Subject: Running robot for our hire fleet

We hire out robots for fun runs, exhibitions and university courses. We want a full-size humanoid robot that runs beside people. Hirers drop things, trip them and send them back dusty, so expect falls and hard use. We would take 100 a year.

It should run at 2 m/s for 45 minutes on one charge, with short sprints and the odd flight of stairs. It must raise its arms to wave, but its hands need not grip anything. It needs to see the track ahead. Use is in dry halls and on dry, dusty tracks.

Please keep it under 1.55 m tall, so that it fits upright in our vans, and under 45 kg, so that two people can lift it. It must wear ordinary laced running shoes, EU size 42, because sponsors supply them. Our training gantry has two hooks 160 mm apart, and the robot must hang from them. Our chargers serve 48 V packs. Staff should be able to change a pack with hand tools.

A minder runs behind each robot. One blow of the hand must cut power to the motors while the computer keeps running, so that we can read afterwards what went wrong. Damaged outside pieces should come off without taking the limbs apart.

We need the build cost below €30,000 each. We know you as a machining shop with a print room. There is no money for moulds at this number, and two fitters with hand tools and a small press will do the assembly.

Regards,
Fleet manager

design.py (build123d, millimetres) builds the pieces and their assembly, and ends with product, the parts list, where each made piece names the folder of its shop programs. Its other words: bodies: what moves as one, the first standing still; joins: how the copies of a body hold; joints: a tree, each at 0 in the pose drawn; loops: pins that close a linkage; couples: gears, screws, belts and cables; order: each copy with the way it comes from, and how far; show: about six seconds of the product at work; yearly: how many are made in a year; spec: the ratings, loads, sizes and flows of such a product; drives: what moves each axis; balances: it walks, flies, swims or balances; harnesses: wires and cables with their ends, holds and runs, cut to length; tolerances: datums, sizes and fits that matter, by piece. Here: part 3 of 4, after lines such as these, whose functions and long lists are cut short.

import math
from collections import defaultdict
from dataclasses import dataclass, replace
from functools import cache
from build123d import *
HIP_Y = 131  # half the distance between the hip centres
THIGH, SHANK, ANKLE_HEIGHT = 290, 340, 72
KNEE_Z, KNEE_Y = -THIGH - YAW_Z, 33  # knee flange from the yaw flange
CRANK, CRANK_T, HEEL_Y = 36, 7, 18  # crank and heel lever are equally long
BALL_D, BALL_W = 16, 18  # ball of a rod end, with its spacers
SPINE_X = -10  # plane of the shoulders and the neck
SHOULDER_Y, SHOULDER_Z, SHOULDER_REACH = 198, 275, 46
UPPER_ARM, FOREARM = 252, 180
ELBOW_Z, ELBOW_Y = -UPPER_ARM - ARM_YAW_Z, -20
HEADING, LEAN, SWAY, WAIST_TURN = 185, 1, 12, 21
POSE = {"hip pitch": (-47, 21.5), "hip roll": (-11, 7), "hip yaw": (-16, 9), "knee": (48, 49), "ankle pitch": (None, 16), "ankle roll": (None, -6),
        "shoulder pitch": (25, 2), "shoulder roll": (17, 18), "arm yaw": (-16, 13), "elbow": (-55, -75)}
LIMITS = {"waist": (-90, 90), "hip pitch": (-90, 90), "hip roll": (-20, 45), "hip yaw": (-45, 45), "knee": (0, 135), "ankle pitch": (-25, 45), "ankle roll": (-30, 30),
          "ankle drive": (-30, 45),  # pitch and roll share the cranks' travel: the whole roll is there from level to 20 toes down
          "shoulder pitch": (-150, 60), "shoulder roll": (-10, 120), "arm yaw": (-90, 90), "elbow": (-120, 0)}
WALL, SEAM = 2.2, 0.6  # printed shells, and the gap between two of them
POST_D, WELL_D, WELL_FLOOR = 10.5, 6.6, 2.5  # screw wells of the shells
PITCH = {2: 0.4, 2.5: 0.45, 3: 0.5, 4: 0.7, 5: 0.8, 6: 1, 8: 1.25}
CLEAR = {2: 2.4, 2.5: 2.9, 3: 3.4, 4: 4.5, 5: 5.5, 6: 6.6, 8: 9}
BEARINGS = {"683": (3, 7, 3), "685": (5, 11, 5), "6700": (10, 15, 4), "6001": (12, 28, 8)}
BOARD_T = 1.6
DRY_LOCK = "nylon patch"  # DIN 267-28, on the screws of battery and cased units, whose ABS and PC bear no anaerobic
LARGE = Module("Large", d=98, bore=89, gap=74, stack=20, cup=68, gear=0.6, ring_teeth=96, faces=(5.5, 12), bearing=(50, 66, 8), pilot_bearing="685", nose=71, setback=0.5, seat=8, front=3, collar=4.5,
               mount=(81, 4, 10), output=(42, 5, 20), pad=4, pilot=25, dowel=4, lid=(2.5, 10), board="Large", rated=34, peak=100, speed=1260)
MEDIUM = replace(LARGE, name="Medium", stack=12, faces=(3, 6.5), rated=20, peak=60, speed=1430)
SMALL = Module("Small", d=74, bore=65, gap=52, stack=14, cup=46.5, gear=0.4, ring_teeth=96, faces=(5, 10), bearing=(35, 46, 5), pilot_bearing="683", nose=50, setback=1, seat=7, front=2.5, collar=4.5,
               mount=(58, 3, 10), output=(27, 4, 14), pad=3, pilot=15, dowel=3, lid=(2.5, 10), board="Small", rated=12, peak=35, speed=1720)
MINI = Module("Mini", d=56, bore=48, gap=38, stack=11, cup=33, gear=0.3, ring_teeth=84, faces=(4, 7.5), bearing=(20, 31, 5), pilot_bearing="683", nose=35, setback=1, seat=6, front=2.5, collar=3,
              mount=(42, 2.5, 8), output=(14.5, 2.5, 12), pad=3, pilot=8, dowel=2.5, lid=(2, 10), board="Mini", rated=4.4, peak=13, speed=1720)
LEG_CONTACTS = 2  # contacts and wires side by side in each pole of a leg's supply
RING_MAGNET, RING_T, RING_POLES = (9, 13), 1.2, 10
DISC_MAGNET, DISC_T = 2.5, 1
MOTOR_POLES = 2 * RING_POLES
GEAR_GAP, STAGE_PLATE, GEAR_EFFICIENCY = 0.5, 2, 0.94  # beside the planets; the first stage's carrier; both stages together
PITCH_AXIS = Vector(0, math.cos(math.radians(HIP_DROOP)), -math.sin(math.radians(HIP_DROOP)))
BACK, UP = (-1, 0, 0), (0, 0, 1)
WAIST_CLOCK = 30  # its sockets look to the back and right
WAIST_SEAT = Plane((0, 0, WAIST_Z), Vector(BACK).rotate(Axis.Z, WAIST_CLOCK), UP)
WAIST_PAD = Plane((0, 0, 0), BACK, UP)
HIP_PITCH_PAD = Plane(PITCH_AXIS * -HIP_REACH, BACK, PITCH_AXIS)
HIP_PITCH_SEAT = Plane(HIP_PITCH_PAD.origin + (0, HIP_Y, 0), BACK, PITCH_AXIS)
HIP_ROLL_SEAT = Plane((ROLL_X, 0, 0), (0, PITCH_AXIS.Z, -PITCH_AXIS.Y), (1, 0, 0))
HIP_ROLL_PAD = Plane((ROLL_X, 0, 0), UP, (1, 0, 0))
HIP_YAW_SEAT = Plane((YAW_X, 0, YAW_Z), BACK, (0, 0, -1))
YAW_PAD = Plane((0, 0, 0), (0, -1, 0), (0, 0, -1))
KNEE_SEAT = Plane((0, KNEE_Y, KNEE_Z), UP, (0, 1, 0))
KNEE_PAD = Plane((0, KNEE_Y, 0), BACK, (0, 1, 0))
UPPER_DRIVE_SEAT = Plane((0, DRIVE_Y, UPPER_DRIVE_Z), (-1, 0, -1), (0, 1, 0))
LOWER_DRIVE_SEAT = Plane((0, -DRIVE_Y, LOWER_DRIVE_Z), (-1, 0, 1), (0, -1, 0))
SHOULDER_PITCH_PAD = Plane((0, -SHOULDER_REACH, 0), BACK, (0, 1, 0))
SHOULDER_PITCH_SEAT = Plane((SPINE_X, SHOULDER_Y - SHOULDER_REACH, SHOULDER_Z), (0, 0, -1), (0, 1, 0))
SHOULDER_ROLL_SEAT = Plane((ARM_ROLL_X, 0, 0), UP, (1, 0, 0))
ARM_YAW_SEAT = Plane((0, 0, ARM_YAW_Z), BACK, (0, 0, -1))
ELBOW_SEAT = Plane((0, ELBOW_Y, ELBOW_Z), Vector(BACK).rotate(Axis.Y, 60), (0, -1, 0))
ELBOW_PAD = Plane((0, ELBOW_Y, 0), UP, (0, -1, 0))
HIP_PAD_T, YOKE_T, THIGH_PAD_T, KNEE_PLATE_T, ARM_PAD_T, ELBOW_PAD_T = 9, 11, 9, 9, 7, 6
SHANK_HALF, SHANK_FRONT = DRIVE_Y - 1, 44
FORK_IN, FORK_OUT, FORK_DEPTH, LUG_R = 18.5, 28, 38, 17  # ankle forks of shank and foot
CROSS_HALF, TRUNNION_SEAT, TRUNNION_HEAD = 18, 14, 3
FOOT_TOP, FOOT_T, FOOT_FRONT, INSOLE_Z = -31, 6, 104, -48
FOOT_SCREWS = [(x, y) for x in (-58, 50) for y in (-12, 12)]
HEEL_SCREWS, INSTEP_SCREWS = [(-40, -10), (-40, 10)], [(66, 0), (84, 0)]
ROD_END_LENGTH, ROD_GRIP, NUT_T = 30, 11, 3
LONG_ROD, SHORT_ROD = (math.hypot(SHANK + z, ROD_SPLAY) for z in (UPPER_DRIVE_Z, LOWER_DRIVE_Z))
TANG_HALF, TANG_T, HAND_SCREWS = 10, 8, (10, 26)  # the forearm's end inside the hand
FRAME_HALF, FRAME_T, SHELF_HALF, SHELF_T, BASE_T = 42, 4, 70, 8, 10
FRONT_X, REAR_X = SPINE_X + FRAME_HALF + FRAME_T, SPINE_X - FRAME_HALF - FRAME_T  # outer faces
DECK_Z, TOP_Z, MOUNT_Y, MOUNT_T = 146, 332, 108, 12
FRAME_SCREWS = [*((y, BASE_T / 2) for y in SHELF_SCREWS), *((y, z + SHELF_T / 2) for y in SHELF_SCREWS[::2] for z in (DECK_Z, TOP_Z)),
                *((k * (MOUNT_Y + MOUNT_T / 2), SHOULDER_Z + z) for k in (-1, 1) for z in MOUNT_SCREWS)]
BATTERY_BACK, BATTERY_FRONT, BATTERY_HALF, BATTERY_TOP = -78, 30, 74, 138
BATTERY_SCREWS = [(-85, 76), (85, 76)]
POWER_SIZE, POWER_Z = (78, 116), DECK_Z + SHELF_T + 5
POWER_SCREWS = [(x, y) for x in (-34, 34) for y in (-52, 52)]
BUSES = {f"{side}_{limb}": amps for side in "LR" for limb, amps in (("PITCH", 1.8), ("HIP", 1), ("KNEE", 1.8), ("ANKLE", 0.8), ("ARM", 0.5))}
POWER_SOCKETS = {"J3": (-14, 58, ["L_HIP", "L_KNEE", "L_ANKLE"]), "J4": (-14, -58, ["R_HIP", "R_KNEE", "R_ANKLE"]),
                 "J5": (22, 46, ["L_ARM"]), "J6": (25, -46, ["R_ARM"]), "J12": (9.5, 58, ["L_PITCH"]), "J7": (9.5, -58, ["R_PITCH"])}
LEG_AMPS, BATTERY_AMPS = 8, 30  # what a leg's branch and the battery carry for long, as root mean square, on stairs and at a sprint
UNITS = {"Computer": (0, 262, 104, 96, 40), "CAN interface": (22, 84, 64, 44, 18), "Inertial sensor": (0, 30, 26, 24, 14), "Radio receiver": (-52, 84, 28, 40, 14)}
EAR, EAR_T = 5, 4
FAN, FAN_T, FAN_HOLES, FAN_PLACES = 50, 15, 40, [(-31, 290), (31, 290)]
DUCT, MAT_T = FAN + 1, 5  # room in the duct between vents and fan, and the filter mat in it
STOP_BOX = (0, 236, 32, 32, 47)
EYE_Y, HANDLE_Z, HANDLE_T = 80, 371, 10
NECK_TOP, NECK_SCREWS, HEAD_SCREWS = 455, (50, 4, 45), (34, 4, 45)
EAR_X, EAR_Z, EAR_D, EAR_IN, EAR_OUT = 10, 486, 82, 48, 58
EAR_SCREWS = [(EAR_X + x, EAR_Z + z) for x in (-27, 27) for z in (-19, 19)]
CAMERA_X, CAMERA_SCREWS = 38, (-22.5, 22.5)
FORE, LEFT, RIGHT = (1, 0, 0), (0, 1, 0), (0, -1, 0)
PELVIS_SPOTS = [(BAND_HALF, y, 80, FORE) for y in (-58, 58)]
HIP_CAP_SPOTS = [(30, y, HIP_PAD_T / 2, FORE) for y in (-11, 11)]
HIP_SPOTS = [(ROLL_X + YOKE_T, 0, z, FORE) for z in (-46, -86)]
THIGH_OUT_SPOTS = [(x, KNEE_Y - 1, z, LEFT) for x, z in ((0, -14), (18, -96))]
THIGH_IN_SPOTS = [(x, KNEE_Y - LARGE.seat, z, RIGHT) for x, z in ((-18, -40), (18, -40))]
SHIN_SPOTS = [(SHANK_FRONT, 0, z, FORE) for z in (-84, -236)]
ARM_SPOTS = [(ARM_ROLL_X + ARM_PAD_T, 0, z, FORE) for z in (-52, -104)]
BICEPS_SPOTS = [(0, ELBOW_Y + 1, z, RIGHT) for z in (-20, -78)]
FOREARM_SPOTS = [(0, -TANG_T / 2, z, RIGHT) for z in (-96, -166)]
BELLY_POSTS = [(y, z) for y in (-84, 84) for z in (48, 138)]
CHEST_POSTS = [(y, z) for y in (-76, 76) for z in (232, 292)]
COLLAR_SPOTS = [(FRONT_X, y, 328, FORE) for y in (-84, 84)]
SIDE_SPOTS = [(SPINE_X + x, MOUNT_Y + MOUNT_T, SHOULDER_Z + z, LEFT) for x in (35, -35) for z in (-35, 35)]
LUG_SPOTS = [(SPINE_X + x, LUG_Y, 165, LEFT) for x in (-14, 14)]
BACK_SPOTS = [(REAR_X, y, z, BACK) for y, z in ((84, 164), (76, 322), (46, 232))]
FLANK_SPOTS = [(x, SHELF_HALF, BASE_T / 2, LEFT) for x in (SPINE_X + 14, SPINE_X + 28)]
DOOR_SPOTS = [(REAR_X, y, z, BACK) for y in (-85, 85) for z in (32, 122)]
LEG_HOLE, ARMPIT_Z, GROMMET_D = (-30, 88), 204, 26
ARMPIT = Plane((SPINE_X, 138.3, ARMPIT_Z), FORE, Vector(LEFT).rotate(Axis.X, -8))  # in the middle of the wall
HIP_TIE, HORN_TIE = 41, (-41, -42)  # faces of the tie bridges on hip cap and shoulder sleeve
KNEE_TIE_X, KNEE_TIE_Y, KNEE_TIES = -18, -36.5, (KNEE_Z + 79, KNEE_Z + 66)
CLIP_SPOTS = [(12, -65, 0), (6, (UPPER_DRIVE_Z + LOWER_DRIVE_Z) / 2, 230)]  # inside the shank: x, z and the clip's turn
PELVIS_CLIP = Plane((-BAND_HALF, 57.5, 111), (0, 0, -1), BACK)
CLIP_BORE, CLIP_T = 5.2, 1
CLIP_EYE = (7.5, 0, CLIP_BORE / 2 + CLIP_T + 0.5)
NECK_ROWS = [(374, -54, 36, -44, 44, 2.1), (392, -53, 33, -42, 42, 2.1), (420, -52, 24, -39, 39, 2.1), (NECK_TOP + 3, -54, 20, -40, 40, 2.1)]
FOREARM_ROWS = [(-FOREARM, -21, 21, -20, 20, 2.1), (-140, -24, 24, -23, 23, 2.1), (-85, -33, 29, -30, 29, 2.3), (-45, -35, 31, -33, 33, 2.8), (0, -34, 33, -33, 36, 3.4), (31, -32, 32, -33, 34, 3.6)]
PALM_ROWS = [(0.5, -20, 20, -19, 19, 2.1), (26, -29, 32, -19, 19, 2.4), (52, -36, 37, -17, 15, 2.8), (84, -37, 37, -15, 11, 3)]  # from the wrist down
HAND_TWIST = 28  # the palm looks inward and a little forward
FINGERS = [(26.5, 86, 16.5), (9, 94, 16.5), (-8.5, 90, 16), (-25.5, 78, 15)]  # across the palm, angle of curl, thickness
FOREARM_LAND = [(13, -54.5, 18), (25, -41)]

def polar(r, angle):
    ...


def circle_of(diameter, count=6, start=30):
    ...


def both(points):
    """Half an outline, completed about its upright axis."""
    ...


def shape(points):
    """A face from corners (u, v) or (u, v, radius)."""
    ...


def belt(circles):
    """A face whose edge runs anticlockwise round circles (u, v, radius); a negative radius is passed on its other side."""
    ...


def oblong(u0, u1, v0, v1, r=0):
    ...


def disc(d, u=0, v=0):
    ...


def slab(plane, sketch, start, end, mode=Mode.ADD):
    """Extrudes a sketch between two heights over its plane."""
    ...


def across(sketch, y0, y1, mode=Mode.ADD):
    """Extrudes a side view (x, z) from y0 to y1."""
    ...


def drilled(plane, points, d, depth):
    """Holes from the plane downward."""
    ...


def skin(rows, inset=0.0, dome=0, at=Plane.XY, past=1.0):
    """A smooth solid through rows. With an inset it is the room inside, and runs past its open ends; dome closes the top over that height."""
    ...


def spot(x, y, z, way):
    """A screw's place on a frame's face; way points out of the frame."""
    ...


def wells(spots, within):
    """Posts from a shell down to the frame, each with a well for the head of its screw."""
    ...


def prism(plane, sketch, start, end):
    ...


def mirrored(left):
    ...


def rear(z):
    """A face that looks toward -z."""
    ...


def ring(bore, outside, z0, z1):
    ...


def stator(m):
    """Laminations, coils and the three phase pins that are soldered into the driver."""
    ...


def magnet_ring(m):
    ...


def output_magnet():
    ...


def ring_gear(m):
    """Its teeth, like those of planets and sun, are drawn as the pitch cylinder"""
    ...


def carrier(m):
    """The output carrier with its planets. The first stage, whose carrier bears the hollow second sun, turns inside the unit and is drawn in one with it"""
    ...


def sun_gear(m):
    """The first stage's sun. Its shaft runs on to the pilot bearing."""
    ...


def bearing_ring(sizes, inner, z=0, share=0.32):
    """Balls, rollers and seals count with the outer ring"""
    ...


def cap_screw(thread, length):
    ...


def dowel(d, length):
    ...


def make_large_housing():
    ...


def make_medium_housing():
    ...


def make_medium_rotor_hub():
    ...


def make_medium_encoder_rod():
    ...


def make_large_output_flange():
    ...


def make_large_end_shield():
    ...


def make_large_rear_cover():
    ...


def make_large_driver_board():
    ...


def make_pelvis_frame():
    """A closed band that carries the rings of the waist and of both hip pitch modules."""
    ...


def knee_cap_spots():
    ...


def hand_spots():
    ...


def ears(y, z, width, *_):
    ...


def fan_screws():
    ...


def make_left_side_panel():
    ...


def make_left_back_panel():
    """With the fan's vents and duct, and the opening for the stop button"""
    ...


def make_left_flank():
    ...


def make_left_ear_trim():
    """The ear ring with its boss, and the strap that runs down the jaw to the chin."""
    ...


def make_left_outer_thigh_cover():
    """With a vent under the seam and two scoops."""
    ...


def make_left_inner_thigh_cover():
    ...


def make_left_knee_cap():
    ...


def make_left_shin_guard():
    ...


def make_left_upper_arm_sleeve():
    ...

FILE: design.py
@cache
def make_left_forearm_sleeve():
    """Its ear covers the back of the elbow module."""
    ear = ELBOW_Y - MINI.z_back + 1.5
    mouth = shape([(-50, -22), (-20, -31, 10), (16, -31, 6), (50, -90), (50, 50), (-50, 50)])
    with BuildPart() as part:
        add(skin(FOREARM_ROWS))
        add(skin(FOREARM_ROWS, WALL), mode=Mode.SUBTRACT)
        across(mouth, -90, ear, Mode.SUBTRACT)
        across(mouth - belt([(0, 0, 26), (-23, -50, 0), (17, -50, 0)]), ear, 90, Mode.SUBTRACT)
        slab(Plane.YZ, shape(both(FOREARM_LAND)), 0, 90, Mode.SUBTRACT)
        add(prism(Plane.XY, disc(70), 8 - FOREARM, 9 - FOREARM) - skin(FOREARM_ROWS, SEAM), mode=Mode.SUBTRACT)  # cuff
        wells(FOREARM_SPOTS, skin(FOREARM_ROWS, WALL / 2))
    return part.part


def finger(root, radius, curl, thickness):
    """Starts along the root plane's normal and curls toward its x, tapering to a round tip."""
    bend = lambda angle: root.location * Pos(radius, 0, 0) * Rot(0, angle, 0) * Pos(-radius, 0, 0)
    tip = 0.41 * thickness
    rings = [(bend(curl * k / 8), thickness / 2 + (tip - thickness / 2) * k / 8) for k in range(9)]
    rings += [(bend(curl) * Pos(0, 0, tip * up), tip * size) for up, size in ((0.5, 0.89), (0.85, 0.6), (1, 0.3))]
    return Solid.make_loft([Wire.make_circle(r, Plane(at)) for at, r in rings])


@cache
def make_left_hand():
    wrist, twist = Plane((0, 0, -FOREARM), FORE, (0, 0, -1)), Rot(0, 0, HAND_TWIST)
    with BuildPart() as part:
        add(twist * skin(PALM_ROWS, dome=16, at=wrist))
        for x, curl, thickness in FINGERS:
            add(twist * finger(Plane((x, 3, -FOREARM - 68), RIGHT, (0, 0, -1)), 43, curl, thickness))
        add(twist * finger(Plane((15, -4, -FOREARM - 22), (-2.2, 0, -1.5), (1.5, -1.8, -2.2)), 70, 46, 22))
        slab(wrist, oblong(-TANG_HALF - 0.2, TANG_HALF + 0.2, -TANG_T / 2 - 0.3, TANG_T / 2), 0, HAND_SCREWS[1] + 9, Mode.SUBTRACT)
        for s in hand_spots():
            drilled(spot(*s).offset(30), [(0, 0)], CLEAR[3], 31)
            drilled(spot(*s).offset(30), [(0, 0)], WELL_D, 30 - WELL_FLOOR)
    return part.part


# ---------------------------------------------------------------- the right-hand shells
def make_right_side_panel():
    return mirrored(make_left_side_panel())


def make_right_back_panel():
    return mirrored(make_left_back_panel())


def make_right_flank():
    return mirrored(make_left_flank())


def make_right_ear_trim():
    return mirrored(make_left_ear_trim())


def make_right_outer_thigh_cover():
    return mirrored(make_left_outer_thigh_cover())


def make_right_inner_thigh_cover():
    return mirrored(make_left_inner_thigh_cover())


def make_right_knee_cap():
    return mirrored(make_left_knee_cap())


def make_right_shin_guard():
    return mirrored(make_left_shin_guard())


def make_right_upper_arm_sleeve():
    return mirrored(make_left_upper_arm_sleeve())


def make_right_forearm_sleeve():
    return mirrored(make_left_forearm_sleeve())


def make_right_hand():
    return mirrored(make_left_hand())


# ---------------------------------------------------------------- list of pieces
SILVER, BLACK, ALU = "#c9ccd1 paint", "#131416 paint", "aluminium"
AL6061, AL7075, CRMO = "aluminium 6061-T6", "aluminium 7075-T6", "alloy steel 42CrMo4"
PIECES = {}


def made(material, finish, *names):
    for name in names:
        PIECES[name] = {"folder": name.lower().replace(" ", "_"), "material": material, "finish": finish}


def bought(name, what, finish, material, grams, threads=()):
    PIECES[name] = {"bought": what, "finish": finish, "material": material, "grams": grams, **({"threads": list(threads)} if threads else {})}


def thread(d, start, end, male=False):
    return {"male": male, "d": d, "pitch": PITCH[d], "from": list(start), "to": list(end)}


def handed(*names):
    return [f"{side} {name}" for name in names for side in ("Left", "Right")]


# Grams of stator, rotor, ring gear, carrier with planets, sun, and the output bearing's inner and outer ring
MODULE_GRAMS = {LARGE: (290, 90, 185, 215, 14, 35, 45), MEDIUM: (190, 54, 150, 160, 10, 35, 45), SMALL: (135, 40, 78, 88, 6, 13, 15), MINI: (62, 20, 32, 30, 4, 8, 9)}
for m, grams in MODULE_GRAMS.items():
    made(AL6061, ALU, f"{m.name} housing", f"{m.board} end shield", f"{m.board} rear cover")
    made(AL7075, ALU, f"{m.name} rotor hub", f"{m.board} output flange")
    made("stainless steel 304", "stainless steel", f"{m.name} encoder rod")
    made("FR4", "green", f"{m.board} driver board")
    motor = f"frameless brushless motor {m.bore} x {m.stack}, {MOTOR_POLES} poles, 48 V, {m.peak / m.ratio / GEAR_EFFICIENCY:.2g} N m peak, with phase pins"
    gears = f"two-stage planetary reducer gear set {m.ratio:g}:1, module {m.gear}, {m.peak} N m peak, planets on needle cages"
    rollers = "crossed roller bearing {} x {} x {}, sealed".format(*m.bearing)
    bought(f"{m.name} stator", motor, "copper", "copper", grams[0])  # copper on laminated steel
    bought(f"{m.name} rotor", motor, "blackened steel", "steel", grams[1])
    bought(f"{m.name} ring gear", gears, "blackened steel", "steel", grams[2], [thread(m.mount[1], (*p, m.z_wall), (*p, m.z_collar)) for p in circle_of(m.mount[0])])
    bought(f"{m.name} planet carrier", gears, "steel", "steel", grams[3], [thread(m.output[1], (*p, m.z_flange), (*p, m.z_carrier)) for p in m.bolts])
    bought(f"{m.name} sun gear", gears, "steel", "steel", grams[4])
    bought(f"{m.board} output bearing inner", rollers, "steel", "steel", grams[5])
    bought(f"{m.board} output bearing outer", rollers, "steel", "steel", grams[6])
made(AL7075, ALU, "Pelvis frame", "Hip link", "Hip yoke", *handed("thigh frame", "shank frame"), "Ankle crank", "Foot", "Heel lever", "Shoulder link", "Shoulder yoke", "Upper arm frame", "Forearm frame")
made(AL6061, ALU, "Torso base", "Deck", "Top plate", "Front plate", "Rear plate", "Shoulder mount", "Eye pillar", "Handle", "Neck post")
made(CRMO, "blackened steel", "Long rod", "Short rod", "Ankle cross", "Trunnion")
made("PA12", SILVER, "Chest plate", "Collar panel", "Pelvis front cover", "Pelvis rear cover", "Hip cap", "Hip sleeve", "Shoulder sleeve",
     *handed("side panel", "back panel", "ear trim", "outer thigh cover", "inner thigh cover", "knee cap", "shin guard", "upper arm sleeve", "forearm sleeve"))
made("PA12", BLACK, "Face shell", "Skull shell")
made("PETG", SILVER, "Belly panel", "Battery door")
made("PETG", BLACK, *handed("flank"))
made("PETG", "#1d1e20 plastic", "Foot form", "Instep")
made("PA12", "#1d1e20 plastic", "Neck cover", "Head frame", *handed("hand"))
made("PA12", "#0b1040 paint", "Visor")  # a dark pane with nothing behind it, printed and painted
made("PETG", "#24454f plastic", "Brow window")  # tinted sheet that the camera sees through
made("FR4", "green", "Power board")
for name in ("683", "685"):
    PIECES[f"Bearing {name} inner"] = PIECES[f"Bearing {name} outer"] = {"bought": f"BEARING {name}"}
for part in ("inner", "outer"):
    bought(f"Bearing 6700 {part}", "ball bearing 6700-2RS, 10 x 15 x 4", "steel", "steel", 1)
    bought(f"Bearing 6001 {part}", "ball bearing 6001-2RS, 12 x 28 x 8", "steel", "steel", 7.35 if part == "inner" else 23.87)  # as solid steel
bought("Rotor encoder magnet", f"multipole encoder ring magnet {RING_MAGNET[1]} x {RING_MAGNET[0]} x {RING_T}, N38SH, {RING_POLES} poles on its face", "nickel", "NdFeB", 0.62)
bought("Output encoder magnet", f"encoder disc magnet {DISC_MAGNET} x {DISC_T}, N38SH, diametric", "nickel", "NdFeB", 0.04)
ROD_END = "rod end M6 female, high misalignment, 6 mm bore"
bought("Rod end", ROD_END, "blackened steel", "steel", 16, [thread(6, (0, 0, ROD_END_LENGTH), (0, 0, ROD_END_LENGTH - ROD_GRIP - 3))])
bought("Rod end ball", ROD_END, "steel", "steel", 12)
bought("Sneaker", "laced sneaker, EU 42", "#ece6da fabric", "foam", 260)  # fabric, foam and rubber
bought("Lifting eye", "eye bolt M8 x 22", "stainless steel", "stainless steel 304", 30, [thread(8, (0, 0, 0), (0, 0, -22), True)])
bought("Battery", f"lithium-ion battery 48 V 13 Ah 624 Wh with BMS protection ({BATTERY_AMPS} A lasting, 70 A for 1 s), thermistor, precharge, 50 A fuse and on/off button", "black plastic", "ABS", 4000)  # cells in a case
bought("Computer", "embedded computer 12 V 25 W with heat sink", "black anodised aluminium", AL6061, 480)
bought("CAN interface", "USB to multi-channel CAN FD interface, 5 V 1 W", "black anodised aluminium", AL6061, 70)
bought("Inertial sensor", "inertial measurement unit, USB, 5 V 0.5 W", "#c0281e paint", AL6061, 20)
bought("Radio receiver", "2.4 GHz remote control receiver, USB, 5 V 0.5 W", "black plastic", "ABS", 15)
bought("Depth camera", "stereo depth camera, field 87 by 58 degrees, USB, 5 V 2 W", "dark grey paint", AL6061, 72, [thread(3, (x, 0, 0), (x, 0, 6)) for x in CAMERA_SCREWS])
bought("Fan", "fan 50 x 15, 12 V 1.5 W", "black plastic", "PBT-GF30", 26)
bought("Filter mat", f"filter mat {DUCT} x {DUCT} x {MAT_T}, open-cell foam with self-adhesive edges", "#2a2b2d fabric", "foam", 0.5)
bought("Stop button", "emergency stop button, normally closed, 60 V 2 A, in a box", "#c0281e plastic", "PC", 45)
bought("Grommet", "rubber grommet, 26 mm hole, 20 mm bore", "black rubber", "rubber", 2)
bought("Cable clip", "nylon P-clip 5 mm", "black plastic", "PA6", 0.5)
PIECES["Lock nut"] = {"bought": "ISO4035 M6"}

# ---------------------------------------------------------------- placing, joining and order of assembly
PLACES, BODIES = defaultdict(list), {"pelvis": []}
JOINS, JOINTS, COUPLES, LOOPS, DRIVES, ORDER = [], [], [], [], [], []
DRIVERS = {}

@dataclass(frozen=True)
class Link:
    """A body and a frame on it. Sizes are given for the left side; on the right (side = -1) they are mirrored."""
    body: str
    frame: Location
    side: int = 1

    def point(self, p):
        x, y, z = p
        return (self.frame * Pos(x, self.side * y, z)).position

    def way(self, v):
        return (self.point(v) - self.frame.position).normalized()

    def at(self, place, body=None):
        plane = place if isinstance(place, Plane) else Plane(place)
        return Link(body or self.body, Plane(self.point(plane.origin), self.way(plane.x_dir), self.way(plane.z_dir)).location, self.side)

    def sided(self, name):
        return f"{'left' if self.side > 0 else 'right'} {name}"

    def put(self, piece, place=Plane.XY):
        """A copy. A name in small letters is a piece with a left and a right hand."""
        piece = self.sided(piece).capitalize() if piece[0].islower() else piece
        PLACES[piece].append(self.at(place).frame)
        BODIES.setdefault(self.body, []).append(copy := f"{piece}-{len(PLACES[piece])}")
        return copy

    def step(self, copies, way, travel, steps=ORDER):
        steps.append({"put": copies, "from": self.way(way), "travel": travel})

    def fit(self, piece, way, travel, place=Plane.XY, steps=ORDER):
        self.step([copy := self.put(piece, place)], way, travel, steps)
        return copy

    def screws(self, size, length, plane, points=((0, 0),), steps=ORDER, standard="ISO4762", reach=2, lock="thread lock"):
        name = f"Tapping screw {size}x{length}" if standard == "TAPPING" else f"{'Cap' if standard == 'ISO4762' else 'Countersunk'} screw M{size}x{length}, {lock}"
        PIECES[name] = {"bought": f"{standard} {'' if standard == 'TAPPING' else 'M'}{size}x{length}"}
        face = self.at(plane)
        face.step([face.put(name, Pos(*p)) for p in points], UP, length + reach, steps)

    def shell_screws(self, spots, steps=ORDER):
        for s in spots:
            self.screws(3, 8, spot(*s).offset(WELL_FLOOR), steps=steps)

    def hinge(self, name, body, at, axis, angle, limits=None):
        way = self.way(axis) * self.side
        JOINTS.append({"name": name, "type": "hinge", "on": self.body, "moves": body, "at": self.point(at), "axis": way})
        if limits:
            JOINTS[-1]["range"] = [round(limit - angle, 1) for limit in limits]
        return self.at(Pos(at) * Location((0, 0, 0), tuple(axis), angle), body)

    def joint(self, name, body, at, axis, angle=None):
        angle = POSE[name][self.side < 0] if angle is None else angle
        return self.hinge(self.sided(name), self.sided(body), at, axis, angle, LIMITS[name])


def build_module(m, name, parent, seat, child, pad, way_in=((0, 0, -70),)):
    """Builds a module on the bench, then screws it into its ring. The joint of that name is the last one listed."""
    case, out, steps = parent.at(seat), child.at(pad), []
    rotor, down = case.at(Plane.XY, f"{name} rotor"), (0, 0, -1)
    JOINTS[-1]["at"] = case.point((0, 0, -m.LIP - m.bearing[2] / 2))
    JOINTS.append({"name": rotor.body, "type": "hinge", "on": case.body, "moves": rotor.body, "at": case.point((0, 0, m.z_shield - 2)), "axis": JOINTS[-1]["axis"]})

    steps.append({"put": [shell := case.put(f"{m.name} housing")]})
    outer, inner = case.put(f"{m.board} output bearing outer"), out.put(f"{m.board} output bearing inner")
    case.step([outer, inner], down, 50, steps)
    annulus, planets, sun = case.put(f"{m.name} ring gear"), out.put(f"{m.name} planet carrier"), rotor.put(f"{m.name} sun gear")
    case.step([annulus, planets, sun], down, 50, steps)
    at = Pos(0, 0, m.z_hub - BEARINGS[m.pilot_bearing][2])
    pilot = [out.put(f"Bearing {m.pilot_bearing} outer", at), rotor.put(f"Bearing {m.pilot_bearing} inner", at)]
    case.step(pilot, UP, 20, steps)
    flange = out.fit(f"{m.board} output flange", UP, 15, steps=steps)
    coils = case.fit(f"{m.name} stator", down, 40, steps=steps)
    hub, magnets = rotor.put(f"{m.name} rotor hub"), rotor.put(f"{m.name} rotor")
    steps.append({"group": rotor.body, "steps": [{"put": [hub]}, {"put": [magnets], "from": case.way(UP), "travel": 30}]})
    case.step([f"@{rotor.body}"], down, 45, steps)
    at = Pos(0, 0, m.z_shield - BEARINGS["6700"][2])
    tail = [case.put("Bearing 6700 outer", at), rotor.put("Bearing 6700 inner", at)]
    case.step(tail, down, 15, steps)
    shorter = Pos(0, 0, LARGE.stack - m.stack if m is MEDIUM else 0)
    case.fit(f"{m.board} end shield", down, 20, shorter, steps)
    rod = out.fit(f"{m.name} encoder rod", down, 60, steps=steps)
    at = Pos(0, 0, m.z_magnet)
    fast, slow = rotor.fit("Rotor encoder magnet", down, 10, at, steps), out.fit("Output encoder magnet", down, 10, at, steps)
    board = case.fit(f"{m.board} driver board", down, 15, rear(m.z_board), steps)
    case.screws(2, 6, rear(m.z_board - BOARD_T), m.board_screws, steps)
    case.fit(f"{m.board} rear cover", down, 20, shorter, steps)
    case.screws(*m.lid, rear(m.z_board), circle_of(m.lid_circle, 4, 45), steps)
    ORDER.append({"group": f"{name} module", "steps": steps})
    ORDER.append({"put": [f"@{name} module"], "path": [case.point(move) - case.frame.position for move in way_in]})
    case.screws(*m.mount[1:], Plane.XY.offset(-1 - m.mount[1]), circle_of(m.mount[0]))
    length = 18 if m.board == "Large" else 12
    PIECES[f"Dowel {m.dowel}x{length}"] = {"bought": f"ISO2338 {m.dowel}x{length}"}
    pin = out.fit(f"Dowel {m.dowel}x{length}", UP, 20, Pos(m.output[0] / 2, 0, m.z_flange - m.dowel))

    JOINS.extend([[annulus, shell, "press"], [pin, flange, "press"], [sun, hub, "press"], [tail[1], hub, "press"], [coils, shell, "glue"], [magnets, hub, "glue"],
                  [rod, flange, "glue"], [slow, rod, "glue"], [fast, hub, "glue"], [coils, board, "solder"]])
    COUPLES.append({"follows": rotor.body, "drive": name, "ratio": m.ratio, "between": [sun, planets], "unit": True})
    DRIVES.append({"joint": name, "by": [coils, magnets], "rated": m.rated, "peak": m.peak, "speed": m.speed})
    DRIVERS[name] = board, m


def bolt_on(m, link, pad, under_head=None):
    under_head = under_head or m.pad
    link.screws(m.output[1], m.output[2] + under_head - m.pad, pad.offset(under_head), m.bolts)


def turned_round(link):
    """A frame that is the same fore and aft serves the right limb turned half round."""
    return Rot(0, 0, 0 if link.side > 0 else 180)


def ankle_bearings(fork, frame, centre, cross, ways, steps):
    """Each bearing is pressed onto its trunnion, whose head lies on the anvil; a sleeve on the outer ring then presses both into the lug."""
    for way in ways:
        face = Plane((0, 0, 0), z_dir=way)
        place = face.offset(FORK_OUT - BEARINGS["6001"][2]).location
        bench = [{"put": [pin := cross.put("Trunnion", face)]}]
        rings = [fork.put("Bearing 6001 outer", Pos(centre) * place), cross.put("Bearing 6001 inner", place)]
        fork.step(rings, -face.z_dir, 20, bench)
        steps.append({"group": f"{pin} with bearing", "steps": bench})
        fork.step([f"@{pin} with bearing"], way, 20, steps)
        JOINS.extend([[rings[1], pin, "press"], [rings[0], frame, "press"]])
        cross.screws(6, 25, face.offset(FORK_OUT + TRUNNION_HEAD), steps=steps, standard="ISO10642")


def crank_angle(shank, seat, heel, centres):
    """How far the crank stands above level when its rod reaches the heel's ball."""
    to = heel - shank.point(seat.origin + seat.z_dir * (CRANK_T + BALL_W / 2))
    back, up = to.dot(shank.way(BACK)), to.dot(shank.way(UP))
    return math.degrees(math.atan2(up, back) + math.acos((to.length ** 2 + CRANK ** 2 - centres ** 2) / (2 * CRANK * math.hypot(back, up))))


def build_leg(pelvis, flat=(None, None)):
    down, name = (0, 0, -1), pelvis.sided
    hip = LINKS[name("hip")]
    hip.fit("Hip link", PITCH_AXIS, 20, HIP_PITCH_PAD)
    bolt_on(LARGE, hip, HIP_PITCH_PAD)
    fork = hip.joint("hip roll", "hip yoke", (0, 0, 0), FORE)
    build_module(LARGE, name("hip roll"), hip, HIP_ROLL_SEAT, fork, HIP_ROLL_PAD)
    hip.fit("Hip cap", BACK, 40, HIP_PITCH_PAD)
    hip.at(HIP_PITCH_PAD).shell_screws(HIP_CAP_SPOTS)
    fork.fit("Hip yoke", FORE, 20)
    bolt_on(LARGE, fork, HIP_ROLL_PAD)
    thigh = fork.joint("hip yaw", "thigh", HIP_YAW_SEAT.origin, UP)
    build_module(MEDIUM, name("hip yaw"), fork, HIP_YAW_SEAT, thigh, YAW_PAD, ((0, 0, -12), (110, 0, 0)))
    fork.fit("Hip sleeve", down, 100)
    fork.shell_screws(HIP_SPOTS)
    thigh.fit("thigh frame", down, 10)
    bolt_on(MEDIUM, thigh, YAW_PAD, THIGH_PAD_T)
    shank = thigh.joint("knee", "shank", (0, 0, KNEE_Z), LEFT)
    build_module(LARGE, name("knee"), thigh, KNEE_SEAT, shank, KNEE_PAD, ((0, 0, -35),))

    # The ankle is pressed together on the bench, before the shank is hung on the knee's bearing.
    cross = shank.joint("ankle pitch", "ankle cross", (0, 0, -SHANK), LEFT, flat[0])
    foot = cross.joint("ankle roll", "foot", (0, 0, 0), FORE, flat[1])
    steps = [{"put": [plate := foot.put("Foot")]}]
    cross.fit("Ankle cross", UP, 40, steps=steps)
    ankle_bearings(foot, plate, (0, 0, 0), cross, (FORE, BACK), steps)
    foot.fit("Heel lever", BACK, 30, steps=steps)
    foot.screws(5, 16, rear(FOOT_TOP - FOOT_T), HEEL_SCREWS, steps)
    foot.fit("Foot form", down, 50, steps=steps)
    foot.screws(4, 12, rear(INSOLE_Z + 5), FOOT_SCREWS, steps)
    foot.fit("Instep", UP, 30, steps=steps)
    foot.screws(4, 12, Plane.XY.offset(FOOT_TOP + FOOT_T), INSTEP_SCREWS, steps, reach=25)
    ORDER.append({"group": foot.body, "steps": steps})
    steps = [{"put": [frame := shank.put("shank frame")]}]
    shank.step([f"@{foot.body}"], down, 40, steps)
    ankle_bearings(shank, frame, (0, 0, -SHANK), cross, (LEFT, RIGHT), steps)
    ORDER.append({"group": shank.body, "steps": steps})
    shank.step([f"@{shank.body}"], LEFT, 10)
    bolt_on(LARGE, shank, KNEE_PAD)

    cranks = []
    for which, seat, rod, centres in (("outer", UPPER_DRIVE_SEAT, "Long rod", LONG_ROD), ("inner", LOWER_DRIVE_SEAT, "Short rod", SHORT_ROD)):
        ear = Plane((-CRANK, seat.z_dir.Y * (HEEL_Y + BALL_W / 2), 0), BACK, seat.z_dir)
        pad, heel = Plane((0, 0, 0), BACK, seat.z_dir), foot.point(ear.origin)
        crank = shank.hinge(name(f"{which} ankle drive"), name(f"{which} crank"), seat.origin, LEFT, crank_angle(shank, seat, heel, centres), LIMITS["ankle drive"])
        build_module(SMALL, name(f"{which} ankle drive"), shank, seat, crank, pad, ((0, 0, -60),))
        crank.fit("Ankle crank", seat.z_dir, 20, pad)
        bolt_on(SMALL, crank, pad)
        cranks.append((which, crank, seat, rod, centres, ear, pad, heel))
    for which, crank, seat, rod, centres, ear, pad, heel in cranks:
        pin = Plane(pad.location * Pos(CRANK, 0, CRANK_T + BALL_W / 2))
        top = crank.point(pin.origin)
        along = (heel - top).normalized()
        bar = Link(name(f"{which} rod"), Plane(top, shank.way(LEFT).cross(along), along).location)
        JOINTS.append({"name": bar.body, "type": "ball", "on": crank.body, "moves": bar.body, "at": top, "axis": along})
        LOOPS.append({"between": [bar.body, foot.body], "at": heel, "axis": foot.way(LEFT), "type": "ball"})
        steps = [{"put": [bar.put(rod)]}]
        for end, ball in ((bar, crank.put("Rod end ball", pin)), (bar.at(rear(centres)), foot.put("Rod end ball", ear))):
            end.fit("Lock nut", down, 20, Pos(0, 0, ROD_END_LENGTH), steps)
            end.step([end.put("Rod end"), ball], down, 15, steps)
        ORDER.append({"group": bar.body, "steps": steps})
        shank.step([f"@{bar.body}"], seat.z_dir, 30)
        crank.screws(6, 25, pin.offset(BALL_W / 2))
        foot.screws(6, 25, ear.offset(BALL_W / 2))
    LINKS.update({link.body: link for link in (fork, thigh, shank, foot)})


def build_arm(torso):
    down, name = (0, 0, -1), torso.sided
    shoulder = LINKS[name("shoulder")]
    shoulder.fit("Shoulder link", LEFT, 10, SHOULDER_PITCH_PAD)
    bolt_on(SMALL, shoulder, SHOULDER_PITCH_PAD)
    fork = shoulder.joint("shoulder roll", "shoulder yoke", (0, 0, 0), FORE)
    build_module(SMALL, name("shoulder roll"), shoulder, SHOULDER_ROLL_SEAT, fork, SHOULDER_ROLL_SEAT)
    fork.fit("Shoulder yoke", FORE, 10)
    bolt_on(SMALL, fork, SHOULDER_ROLL_SEAT)
    arm = fork.joint("arm yaw", "upper arm", ARM_YAW_SEAT.origin, UP)
    build_module(MINI, name("arm yaw"), fork, ARM_YAW_SEAT, arm, YAW_PAD, ((0, 0, -10), (65, 0, 0)))
    fork.fit("Shoulder sleeve", down, 165)
    fork.shell_screws(ARM_SPOTS)
    steps = [{"put": [arm.put("Upper arm frame", turned_round(arm))]}]
    arm.fit("upper arm sleeve", UP, 115, steps=steps)
    arm.shell_screws(BICEPS_SPOTS, steps)
    ORDER.append({"group": arm.body, "steps": steps})
    arm.step([f"@{arm.body}"], down, 10)
    bolt_on(MINI, arm, YAW_PAD, ARM_PAD_T)
    forearm = arm.joint("elbow", "forearm", (0, 0, ELBOW_Z), LEFT)
    build_module(MINI, name("elbow"), arm, ELBOW_SEAT, forearm, ELBOW_PAD)
    forearm.fit("Forearm frame", RIGHT, 10, turned_round(forearm))
    bolt_on(MINI, forearm, ELBOW_PAD)
    forearm.fit("forearm sleeve", down, 240)
    forearm.shell_screws(FOREARM_SPOTS)
    forearm.fit("hand", down, 40)
    forearm.shell_screws(hand_spots())
    LINKS.update({link.body: link for link in (fork, arm, forearm)})


def build_torso(torso):
    front, back = Plane.YZ.offset(FRONT_X), Plane((REAR_X, 0, 0), RIGHT, BACK)
    behind = lambda points: [(-y, z) for y, z in points]
    torso.fit("Torso base", UP, 10)
    bolt_on(MEDIUM, torso, WAIST_PAD)
    torso.fit("Front plate", FORE, 10, front.offset(-FRAME_T))
    deck, steps = Plane((SPINE_X, 0, POWER_Z)), [{"put": [torso.put("Deck")]}]
    torso.fit("Power board", UP, 20, deck, steps)
    torso.screws(3, 8, deck.offset(BOARD_T), POWER_SCREWS, steps)
    ORDER.append({"group": "deck", "steps": steps})
    torso.step(["@deck"], BACK, 20)
    top, steps = Plane((SPINE_X, 0, TOP_Z + SHELF_T)), [{"put": [torso.put("Top plate")]}]
    for y in (-EYE_Y, EYE_Y):
        torso.fit("Eye pillar", UP, 10, top.location * Pos(0, y), steps)
    torso.screws(8, 20, rear(TOP_Z), [(SPINE_X, -EYE_Y), (SPINE_X, EYE_Y)], steps)
    ORDER.append({"group": "top plate", "steps": steps})
    torso.step(["@top plate"], BACK, 20)
    sides = [replace(torso, side=k) for k in (1, -1)]
    for half in sides:
        half.fit("Shoulder mount", LEFT, 20, SHOULDER_PITCH_SEAT)
    torso.screws(4, 10, front, FRAME_SCREWS)
    for half in sides:
        shoulder = half.joint("shoulder pitch", "shoulder", (SPINE_X, SHOULDER_Y, SHOULDER_Z), LEFT)
        build_module(SMALL, half.sided("shoulder pitch"), half, SHOULDER_PITCH_SEAT, shoulder, SHOULDER_PITCH_PAD, ((0, 0, -45), (0, 100, 0)))
        LINKS[shoulder.body] = shoulder
    torso.fit("Rear plate", BACK, 10, Plane.YZ.offset(REAR_X))
    torso.screws(4, 10, back, FRAME_SCREWS)
    for name, unit in UNITS.items():
        torso.fit(name, FORE, 20, front.location * Pos(*unit[:2]))
        torso.screws(3, 8, front.offset(EAR_T), ears(*unit), lock=DRY_LOCK)
    for at in behind(FAN_PLACES):
        torso.fit("Fan", BACK, 20, back.location * Pos(*at))  # blows inward
    torso.screws(3, 20, back.offset(FAN_T), behind(fan_screws()))
    torso.fit("Stop button", BACK, 20, back.location * Pos(*STOP_BOX[:2]))
    torso.screws(3, 8, back.offset(EAR_T), ears(*STOP_BOX), lock=DRY_LOCK)

    torso.fit("Neck post", UP, 10, top)
    torso.screws(4, 10, top.offset(4), circle_of(*NECK_SCREWS))
    torso.fit("Neck cover", UP, 90)
    wall, steps = Plane((CAMERA_X, 0, EAR_Z), LEFT, FORE), [{"put": [torso.put("Head frame")]}]
    torso.fit("Depth camera", FORE, 30, wall, steps)
    torso.screws(3, 8, Plane(wall.location * rear(-4).location), [(y, 0) for y in CAMERA_SCREWS], steps)
    ORDER.append({"group": "head frame", "steps": steps})
    torso.step(["@head frame"], UP, 10)
    torso.screws(3, 12, Plane((SPINE_X, 0, NECK_ROWS[-1][0] + 4)), circle_of(*HEAD_SCREWS))
    for half in sides:
        for panel, spots in (("flank", FLANK_SPOTS), ("side panel", SIDE_SPOTS)):
            half.fit(panel, LEFT, 110)
            half.shell_screws(spots)
        for s in LUG_SPOTS:
            half.screws(2.9, 9.5, spot(*s).offset(WELL_FLOOR), standard="TAPPING")
        half.fit("Grommet", ARMPIT.z_dir, 10, ARMPIT)
        build_arm(half)
    torso.fit("Battery", BACK, 120)
    torso.screws(4, 10, back.offset(4), BATTERY_SCREWS, lock=DRY_LOCK)


def clip_seat(place):
    x, z, turn = place
    return Plane((x, -SHANK_HALF, z), Vector(FORE).rotate(Axis.Y, turn), RIGHT)


def fit_shells(pelvis, torso):
    """After the wiring."""
    inside = Plane((FRONT_X - FRAME_T, 0, 0), RIGHT, BACK)
    face = torso.fit("Face shell", FORE, 110)
    torso.fit("Skull shell", BACK, 110)
    JOINS.extend([torso.fit(name, FORE, 40), face, "glue"] for name in ("Visor", "Brow window"))
    for panel, posts in (("Belly panel", BELLY_POSTS), ("Chest plate", CHEST_POSTS)):
        torso.fit(panel, FORE, 60)
        torso.screws(2.9, 13, inside, posts, standard="TAPPING", reach=110)
    torso.fit("Collar panel", FORE, 90)
    torso.shell_screws(COLLAR_SPOTS)
    for half in (replace(torso, side=k) for k in (1, -1)):
        half.fit("ear trim", LEFT, 40)
        half.screws(2.9, 19, Plane((0, EAR_OUT + WELL_FLOOR, 0), UP, LEFT), [(z, x) for x, z in EAR_SCREWS], standard="TAPPING")
        steps = [{"put": [panel := half.put("back panel")]}]
        JOINS.append([half.fit("Filter mat", FORE, 40, Plane((REAR_X - FAN_T, *FAN_PLACES[1]), RIGHT, BACK), steps), panel, "glue"])
        ORDER.append({"group": half.sided("back panel"), "steps": steps})
        half.step([f"@{half.sided('back panel')}"], BACK, 90)
        half.shell_screws(BACK_SPOTS)
        thigh, shank, foot = (LINKS[half.sided(body)] for body in ("thigh", "shank", "foot"))
        for seat in map(clip_seat, CLIP_SPOTS):
            shank.fit("Cable clip", RIGHT, 10, seat)
            shank.screws(3, 8, seat.offset(2 * CLIP_T))
        for link, shell, way, spots in ((thigh, "knee cap", (3, 0, -1), knee_cap_spots()), (thigh, "outer thigh cover", LEFT, THIGH_OUT_SPOTS),
                                        (thigh, "inner thigh cover", RIGHT, THIGH_IN_SPOTS), (shank, "shin guard", FORE, SHIN_SPOTS)):
            link.fit(shell, way, 40)
            link.shell_screws(spots)
        ORDER.append({"put": [foot.put("Sneaker")], "in_place": "tied"})  # pulled on, then laced shut round form and instep
    for half in HIPS:
        half.fit("Cable clip", BACK, 10, PELVIS_CLIP)
        half.screws(3, 8, PELVIS_CLIP.offset(2 * CLIP_T))
    for half, cover in ((pelvis, "Pelvis front cover"), (pelvis.at(Rot(0, 0, 180)), "Pelvis rear cover")):
        half.fit(cover, FORE, 60)
        half.shell_screws(PELVIS_SPOTS)
    torso.fit("Handle", BACK, 60, Pos(0, 0, HANDLE_Z))
    for y in (-EYE_Y, EYE_Y):
        torso.fit("Lifting eye", UP, 24, Pos(SPINE_X, y, HANDLE_Z + HANDLE_T))
    torso.fit("Battery door", BACK, 40)
    torso.shell_screws(DOOR_SPOTS)


def stance():
    turn = lambda name, axis: Location((0, 0, 0), tuple(axis), POSE[name][0])
    pelvis = Rot(0, 0, HEADING) * Rot(0, LEAN, 0) * Rot(SWAY, 0, 0)
    ankle = (pelvis * Pos(0, HIP_Y, 0) * turn("hip pitch", PITCH_AXIS) * turn("hip roll", FORE) * Pos(HIP_YAW_SEAT.origin) * turn("hip yaw", UP)
             * Pos(0, 0, KNEE_Z) * turn("knee", LEFT) * Pos(0, 0, -SHANK))
    up = Plane(ankle).to_local_coords(ankle.position + UP)
    return Pos(0, 0, ANKLE_HEIGHT - ankle.position.Z) * pelvis, (math.degrees(math.atan2(up.X, up.Z)), -math.degrees(math.asin(up.Y)))


PELVIS_PLACE, FLAT_FOOT = stance()
PELVIS = Link("pelvis", PELVIS_PLACE)
TORSO = PELVIS.hinge("waist", "torso", WAIST_SEAT.origin, UP, WAIST_TURN, LIMITS["waist"])
LINKS, HIPS = {}, [replace(PELVIS, side=k) for k in (1, -1)]
ORDER.append({"put": [PELVIS.put("Pelvis frame")]})
build_module(MEDIUM, "waist", PELVIS, WAIST_SEAT, TORSO, WAIST_PAD, ((0, 0, -12), (*polar(110, -WAIST_CLOCK), 0)))
for half in HIPS:
    LINKS[half.sided("hip")] = half.joint("hip pitch", "hip", (0, HIP_Y, 0), PITCH_AXIS)
    build_module(LARGE, half.sided("hip pitch"), half, HIP_PITCH_SEAT, LINKS[half.sided("hip")], HIP_PITCH_PAD, ((0, 0, -8.2), (110, 0, 0)))
build_leg(HIPS[0], FLAT_FOOT)
build_leg(HIPS[1])
build_torso(TORSO)
WIRED_AFTER = ORDER[-1]["put"][-1]
fit_shells(PELVIS, TORSO)

# ---------------------------------------------------------------- wiring
# Battery rail, 48 V; at a run 13 A mean, 21 A rms and 50 A in each stance: battery (50 A fuse) - XT90 lead - power board.
#   The button on the pack switches its outlet, and with it the whole robot.
# Motor rail, 48 V: precharged, behind transistors that the stop button turns off; five fused branches a side (BUSES), each with its CAN pair:
#   hip pitch (on the right by way of the waist); hip: roll - yaw; knee; ankle: inner - outer drive; arm: shoulder pitch - roll - yaw - elbow.
#   A leg's branch takes 16 A in each stance, and its drivers limit it to 20 A: a slow 15 A fuse, and two contacts and two AWG18 wires in each pole to its last drive.
#   Each motor is soldered to the driver behind it, which also carries its two encoders and a switch that shorts the windings when the rail is dead. The joints have no brakes.
# Logic rail, 12 V 2.5 A from the power board's converter: computer and fans. USB, 5 V from the computer: CAN interface, inertial sensor, receiver, camera.
HARNESSES = []
LEG_WIRE = "AWG18 PTFE flex"  # fine-stranded, the largest that a Micro-Fit 3.0 contact takes; its thin wall lets the doubled wires pass clips and conduits


def harness(name, ends, runs, holds=None, **words):
    HARNESSES.append({"name": name.capitalize() if name.islower() else name, "after": WIRED_AFTER, "ends": ends, "holds": holds or {}, "runs": runs, **words})


def driver_socket(joint, side):
    """side: 1 or -1, toward the module's +y or -y on a left limb."""
    return {"board": DRIVERS[joint][0], "ref": "J1" if (side > 0) != joint.startswith("right") else "J2", "keyed": "both sockets of a driver are alike"}


def power_socket(ref, **words):
    return {"board": "Power board-1", "ref": ref, **words}


def unit_socket(copy, by, at, out, row=LEFT, **words):
    return {"on": copy, "by": by, "at": TORSO.point(at), "out": TORSO.way(out), "row": TORSO.way(row), **words}


def hold(link, at, along, **how):
    return {"at": link.point(at), "along": link.way(along), **how}


def braided(*via):
    return {"via": list(via), "cover": "braid"}


def in_conduit(*via):
    return {"via": list(via), "cover": "conduit 6"}


def bus_pins(contacts, place=0, places=1):
    """The pins of one bus in a Micro-Fit socket that holds so many: ground and CAN low in the first row, the supply and CAN high behind them in the second."""
    first, row = place * (contacts + 1) + 1, places * (contacts + 1)
    pole = range(first, first + contacts)
    return {"GND": list(pole), "CANL": [pole.stop], "+48V": [pin + row for pin in pole], "CANH": [pole.stop + row]}


def branch_pins(ref, bus):
    buses = POWER_SOCKETS[ref][2]
    return bus_pins(1 if "ARM" in bus else LEG_CONTACTS, buses.index(bus), len(buses))


def bus_wires(start, pins, end, joint, size, amps, bus=None):
    """Supply and CAN pair from those pins to the driver of a joint; bus names a branch of the power board. In a leg, the wires of a pole share its amps."""
    theirs, count = bus_pins(DRIVERS[joint][1].contacts), LEG_CONTACTS if size == LEG_WIRE else 1
    return [[f"{net}_{bus}>{net}" if bus and net != "GND" else net, f"{start}.{a}", f"{end}.{b}", *((f"AWG26 silicone {colour}", 0.05) if "CAN" in net else (f"{size} {colour}", amps / count))]
            for net, colour in (("GND", "black"), ("CANL", "blue"), ("+48V", "red"), ("CANH", "yellow")) for a, b in zip(pins[net][:count], theirs[net])]


def branch_wires(ref, place, end, joint):
    bus = POWER_SOCKETS[ref][2][place]
    return bus_wires("board", branch_pins(ref, bus), end, joint, *(("AWG20 silicone", BUSES[bus]) if "ARM" in bus else (LEG_WIRE, LEG_AMPS)), bus)


def jumper(name, start, end, size, amps, *via, holds=None, cover="braid", **words):
    wires = bus_wires("from", bus_pins(DRIVERS[start[0]][1].contacts), "to", end[0], size, amps)
    harness(name, {"from": driver_socket(*start), "to": driver_socket(*end)}, [{"via": ["from", *via, "to"], "cover": cover}], holds, wires=wires, **words)


def wire_leg(torso, ref, number):
    name = torso.sided
    hip, fork, thigh, shank = (LINKS[name(body)] for body in ("hip", "hip yoke", "thigh", "shank"))
    cover = name("inner thigh cover-1").capitalize()
    holds = {"flank": hold(torso, (REAR_X + FRAME_T + 4.5, 85, 100), UP, tie="Rear plate-1"), "hip": hold(hip.at(HIP_PITCH_PAD), (HIP_TIE + 4.5, 0, 9), LEFT, tie=f"Hip cap-{number}"),
             **{key: hold(thigh, (KNEE_TIE_X, KNEE_TIE_Y + 3, z), FORE, tie=cover, after=cover) for key, z in zip(("knee tie", "ankle tie"), KNEE_TIES)},
             **{key: hold(shank.at(clip_seat(s)), CLIP_EYE, LEFT, by=f"Cable clip-{2 * number - 1 + k}") for k, (key, s) in enumerate(zip(("calf", "web"), CLIP_SPOTS))}}
    ends = {"board": power_socket(ref), "roll": driver_socket(name("hip roll"), 1), "knee": driver_socket(name("knee"), 1), "ankle": driver_socket(name("inner ankle drive"), -1)}
    slack = [torso.point(p) for p in ((-22, 94, 70), (26, 98, 82), (44, 100, 50), (22, 94, 22), (-28, 94, 14), (LEG_HOLE[0] - 6, LEG_HOLE[1] + 4, -13))]  # for the waist's turn
    runs = [braided("board", 85, "flank", 510, *slack, "hip"),
            braided("hip", 115, hip.point((-42, -44, -50)), "roll"),
            in_conduit("hip", 335, *map(thigh.point, ((-60, -32, 102), (-100, -14, 72), (-110, -22, 5))), "knee tie"),
            in_conduit("hip", 385, *map(thigh.point, ((-70, -28, 108), (-123, -4, 80), (-138, -10, 35), (-100, -25, -40))), "ankle tie"),
            braided("knee tie", 42, "knee"),
            braided("ankle tie", 180, shank.point((15, -38, 10)), "calf", 110, "web", 120, shank.point((-52, -15, -190)), "ankle")]
    wires = [w for k, (end, joint) in enumerate((("roll", "hip roll"), ("knee", "knee"), ("ankle", "inner ankle drive"))) for w in branch_wires(ref, k, end, name(joint))]
    harness(name("leg"), ends, runs, holds, wires=wires)
    jumper(name("hip yaw lead"), (name("hip roll"), -1), (name("hip yaw"), 1), LEG_WIRE, LEG_AMPS / 2, 138, fork.point((-45, 4, -60)), fork.point((-85, 6, -62)),
           after=f"@{name('hip yaw')} module")
    jumper(name("ankle lead"), (name("inner ankle drive"), 1), (name("outer ankle drive"), 1), LEG_WIRE, LEG_AMPS / 2, 70)


def wire_arm(torso, ref, number):
    name = torso.sided
    fork, arm = LINKS[name("shoulder yoke")], LINKS[name("upper arm")]
    slack = [(SPINE_X + 22, 80, 215), (SPINE_X + 24, 84, 180), (SPINE_X, 108, 190), (SPINE_X, 140, ARMPIT_Z)]
    harness(name("arm supply"), {"board": power_socket(ref, keyed="a blue sleeve on plug and socket"), "pitch": driver_socket(name("shoulder pitch"), -1)}, [braided("board", 100, "pitch")], wires=branch_wires(ref, 0, "pitch", name("shoulder pitch")))
    jumper(name("shoulder lead"), (name("shoulder pitch"), 1), (name("shoulder roll"), 1), "AWG20 silicone", 0.3, 258, *map(torso.point, slack), "horn", 150, fork.point((-28, 48, 5)),
           holds={"horn": hold(fork, (HORN_TIE[0] + 2.5, 0, HORN_TIE[1]), LEFT, tie=f"Shoulder sleeve-{number}")})
    jumper(name("arm yaw lead"), (name("shoulder roll"), -1), (name("arm yaw"), 1), "AWG22 silicone", 0.2, 185, fork.point((-22, 45, 5)), fork.point((-32, 18, -55)), cover="twisted")
    jumper(name("elbow lead"), (name("arm yaw"), -1), (name("elbow"), 1), "AWG22 silicone", 0.1, 175, fork.point((-34, -3, -105)), fork.point((-28, 0, -124)), arm.point((-18, 10, -60)), cover="twisted")

def wire_torso():
    at, down = TORSO.point, (0, 0, -1)
    top, bottom = ({name: z + k * height / 2 for name, (_, z, _, height, _) in UNITS.items()} for k in (1, -1))
    harness("battery lead", {"battery": unit_socket("Battery-1", "XT90", (BATTERY_BACK + 9, 0, BATTERY_TOP), UP), "board": power_socket("J1")}, [["battery", 120, at((-35, 0, 205)), "board"]],
            wires=[["GND", "battery.1", "board.1", "AWG10 silicone black", BATTERY_AMPS], ["VBAT", "battery.2", "board.2", "AWG10 silicone red", BATTERY_AMPS]])
    for side, ref, clip, socket, loop, length in ((1, "J12", 5, ("left hip pitch", 1), 355, 125), (-1, "J7", 6, ("waist", 1), 340, 60)):
        torso, pelvis = replace(TORSO, side=side), replace(PELVIS, side=side)
        holds = {"flank": hold(torso, (FRONT_X - FRAME_T - 3, 84, 126), UP, tie="Front plate-1"), "pelvis": hold(pelvis.at(PELVIS_CLIP), CLIP_EYE, LEFT, by=f"Cable clip-{clip}")}
        slack = [torso.point((x, BATTERY_HALF + 6, z)) for x, z in ((15, 98), (-22, 80), (-22, 55), (8, 38), (-12, 10))] + [torso.point((LEG_HOLE[0] + 10, LEG_HOLE[1] - 5, -13))]  # inboard of the leg's bundle
        harness(torso.sided("pelvis supply"), {"board": power_socket(ref, keyed="a red sleeve on plug and socket"), "driver": driver_socket(*socket)}, [braided("board", 72, "flank", loop, *slack, "pelvis", length, "driver")],
                holds, wires=branch_wires(ref, 0, "driver", socket[0]))
    jumper("right hip lead", ("waist", -1), ("right hip pitch", 1), LEG_WIRE, LEG_AMPS, 92)
    harness("computer supply", {"board": power_socket("J8", out=TORSO.way(FORE)), "computer": unit_socket("Computer-1", "Micro-Fit 2x1", (FRONT_X + 8, -16, bottom["Computer"]), down)}, [["board", 68, "computer"]],
            wires=[["GND", "board.1", "computer.1", "AWG20 silicone black", 2.1], ["+12V", "board.2", "computer.2", "AWG20 silicone red", 2.1]])
    nets = [*(f"CAN{level}_{bus}" for bus in BUSES for level in "HL"), "GND", "GND"]
    harness("CAN loom", {"board": power_socket("J11"), "interface": unit_socket("CAN interface-1", "JST PHD 2x11", (FRONT_X + 9, 14, top["CAN interface"]), UP)}, [{"via": ["board", 68, "interface"], "cover": "twisted"}],
            wires=[[net, f"board.{k}", f"interface.{k}", f"AWG28 silicone {'black' if net == 'GND' else 'yellow' if k % 2 else 'blue'}", 0.05] for k, net in enumerate(nets, 1)])
    for name, y, socket, via in (("CAN interface", 40, 42, [75]), ("Inertial sensor", -24, 0, [74, "bar", 125]), ("Radio receiver", -42, -52, [80])):
        way = ((FRONT_X + UNITS[name][4], socket, UNITS[name][1]), FORE) if name == "Inertial sensor" else ((FRONT_X + 8, socket, top[name]), UP)
        harness(f"{name} USB", {"computer": unit_socket("Computer-1", "USB-C", (FRONT_X + 22, y, bottom["Computer"]), down, keyed="any port serves"), "unit": unit_socket(f"{name}-1", "USB-C", *way)},
                [["computer", *via, "unit"]], {"bar": hold(TORSO, (FRONT_X + 2, -22, 126), UP, tie="Front plate-1")} if "bar" in via else {},
                cables=[{"kind": "USB cable", "d": 3, "from": "computer", "to": "unit", "amps": 0.2}])
    harness("Camera USB", {"computer": unit_socket("Computer-1", "USB-C", (FRONT_X, 0, 270), BACK), "camera": unit_socket("Depth camera-1", "USB-C", (CAMERA_X, 0, EAR_Z), BACK)},
            [["computer", 265, at((SPINE_X, 0, TOP_Z)), at((SPINE_X, 0, NECK_TOP)), "camera"]], cables=[{"kind": "USB cable", "d": 3.5, "from": "computer", "to": "camera", "amps": 0.4}])
    for k, ((y, z), ref) in enumerate(zip(FAN_PLACES, ("J9", "J10")), 1):
        side = math.copysign(1, y)
        harness(f"fan {k} lead", {"fan": unit_socket(f"Fan-{k}", "lead", (REAR_X - 6, y + 2 * side, z - FAN / 2), down, pitch=1.5), "board": power_socket(ref)},
                [{"via": ["fan", 110, at((REAR_X - 3, y, 212)), "board"], "cover": "twisted"}], wires=[["+12V", "fan.1", "board.1", "AWG26 red", 0.13], ["GND", "fan.2", "board.2", "AWG26 black", 0.13]])
    harness("stop button lead", {"button": unit_socket("Stop button-1", "lead", (REAR_X, *STOP_BOX[:2]), FORE, pitch=3), "board": power_socket("J2")},
            [{"via": ["button", 80, "board"], "cover": "twisted"}], wires=[["STOP", "button.1", "board.1", "AWG24 orange", 0.01], ["GND", "button.2", "board.2", "AWG24 black", 0.01]])


wire_torso()
for number, (side, leg, arm) in enumerate(((1, "J3", "J5"), (-1, "J4", "J6")), 1):
    wire_leg(replace(TORSO, side=side), leg, number)
    wire_arm(replace(TORSO, side=side), arm, number)


def copies(name, piece):
    return [place * piece for place in PLACES[name]]


if __name__ == "__main__":
    assembly = Compound(children=[
        *copies("Pelvis frame", make_pelvis_frame()),  # Pelvis frame
        *copies("Medium housing", make_medium_housing()),  # Medium housing
        *copies("Large output bearing outer", bearing_ring(LARGE.bearing, False, LARGE.z_bearing, 0.5)),  # Large output bearing outer
        *copies("Large output bearing inner", bearing_ring(LARGE.bearing, True, LARGE.z_bearing, 0.5)),  # Large output bearing inner
        *copies("Medium ring gear", ring_gear(MEDIUM)),  # Medium ring gear
        *copies("Medium planet carrier", carrier(MEDIUM)),  # Medium planet carrier
        *copies("Medium sun gear", sun_gear(MEDIUM)),  # Medium sun gear
        *copies("Bearing 685 outer", bearing_ring(BEARINGS["685"], False)),  # Bearing 685 outer
        *copies("Bearing 685 inner", bearing_ring(BEARINGS["685"], True)),  # Bearing 685 inner
        *copies("Large output flange", make_large_output_flange()),  # Large output flange
        *copies("Medium stator", stator(MEDIUM)),  # Medium stator
        *copies("Medium rotor hub", make_medium_rotor_hub()),  # Medium rotor hub
        *copies("Medium rotor", magnet_ring(MEDIUM)),  # Medium rotor
        *copies("Bearing 6700 outer", bearing_ring(BEARINGS["6700"], False)),  # Bearing 6700 outer
        *copies("Bearing 6700 inner", bearing_ring(BEARINGS["6700"], True)),  # Bearing 6700 inner
        *copies("Large end shield", make_large_end_shield()),  # Large end shield
        *copies("Medium encoder rod", make_medium_encoder_rod()),  # Medium encoder rod
        *copies("Rotor encoder magnet", ring(*RING_MAGNET, 0, RING_T)),  # Rotor encoder magnet
        *copies("Output encoder magnet", output_magnet()),  # Output encoder magnet
        *copies("Large driver board", make_large_driver_board()),  # Large driver board
        *copies("Cap screw M2x6, thread lock", cap_screw(2, 6)),  # Cap screw M2x6, thread lock
        *copies("Large rear cover", make_large_rear_cover()),  # Large rear cover
        *copies("Cap screw M2.5x10, thread lock", cap_screw(2.5, 10)),  # Cap screw M2.5x10, thread lock
        *copies("Cap screw M4x10, thread lock", cap_screw(4, 10)),  # Cap screw M4x10, thread lock
        *copies("Dowel 4x18", dowel(4, 18)),  # Dowel 4x18
        *copies("Large housing", make_large_housing()),  # Large housing
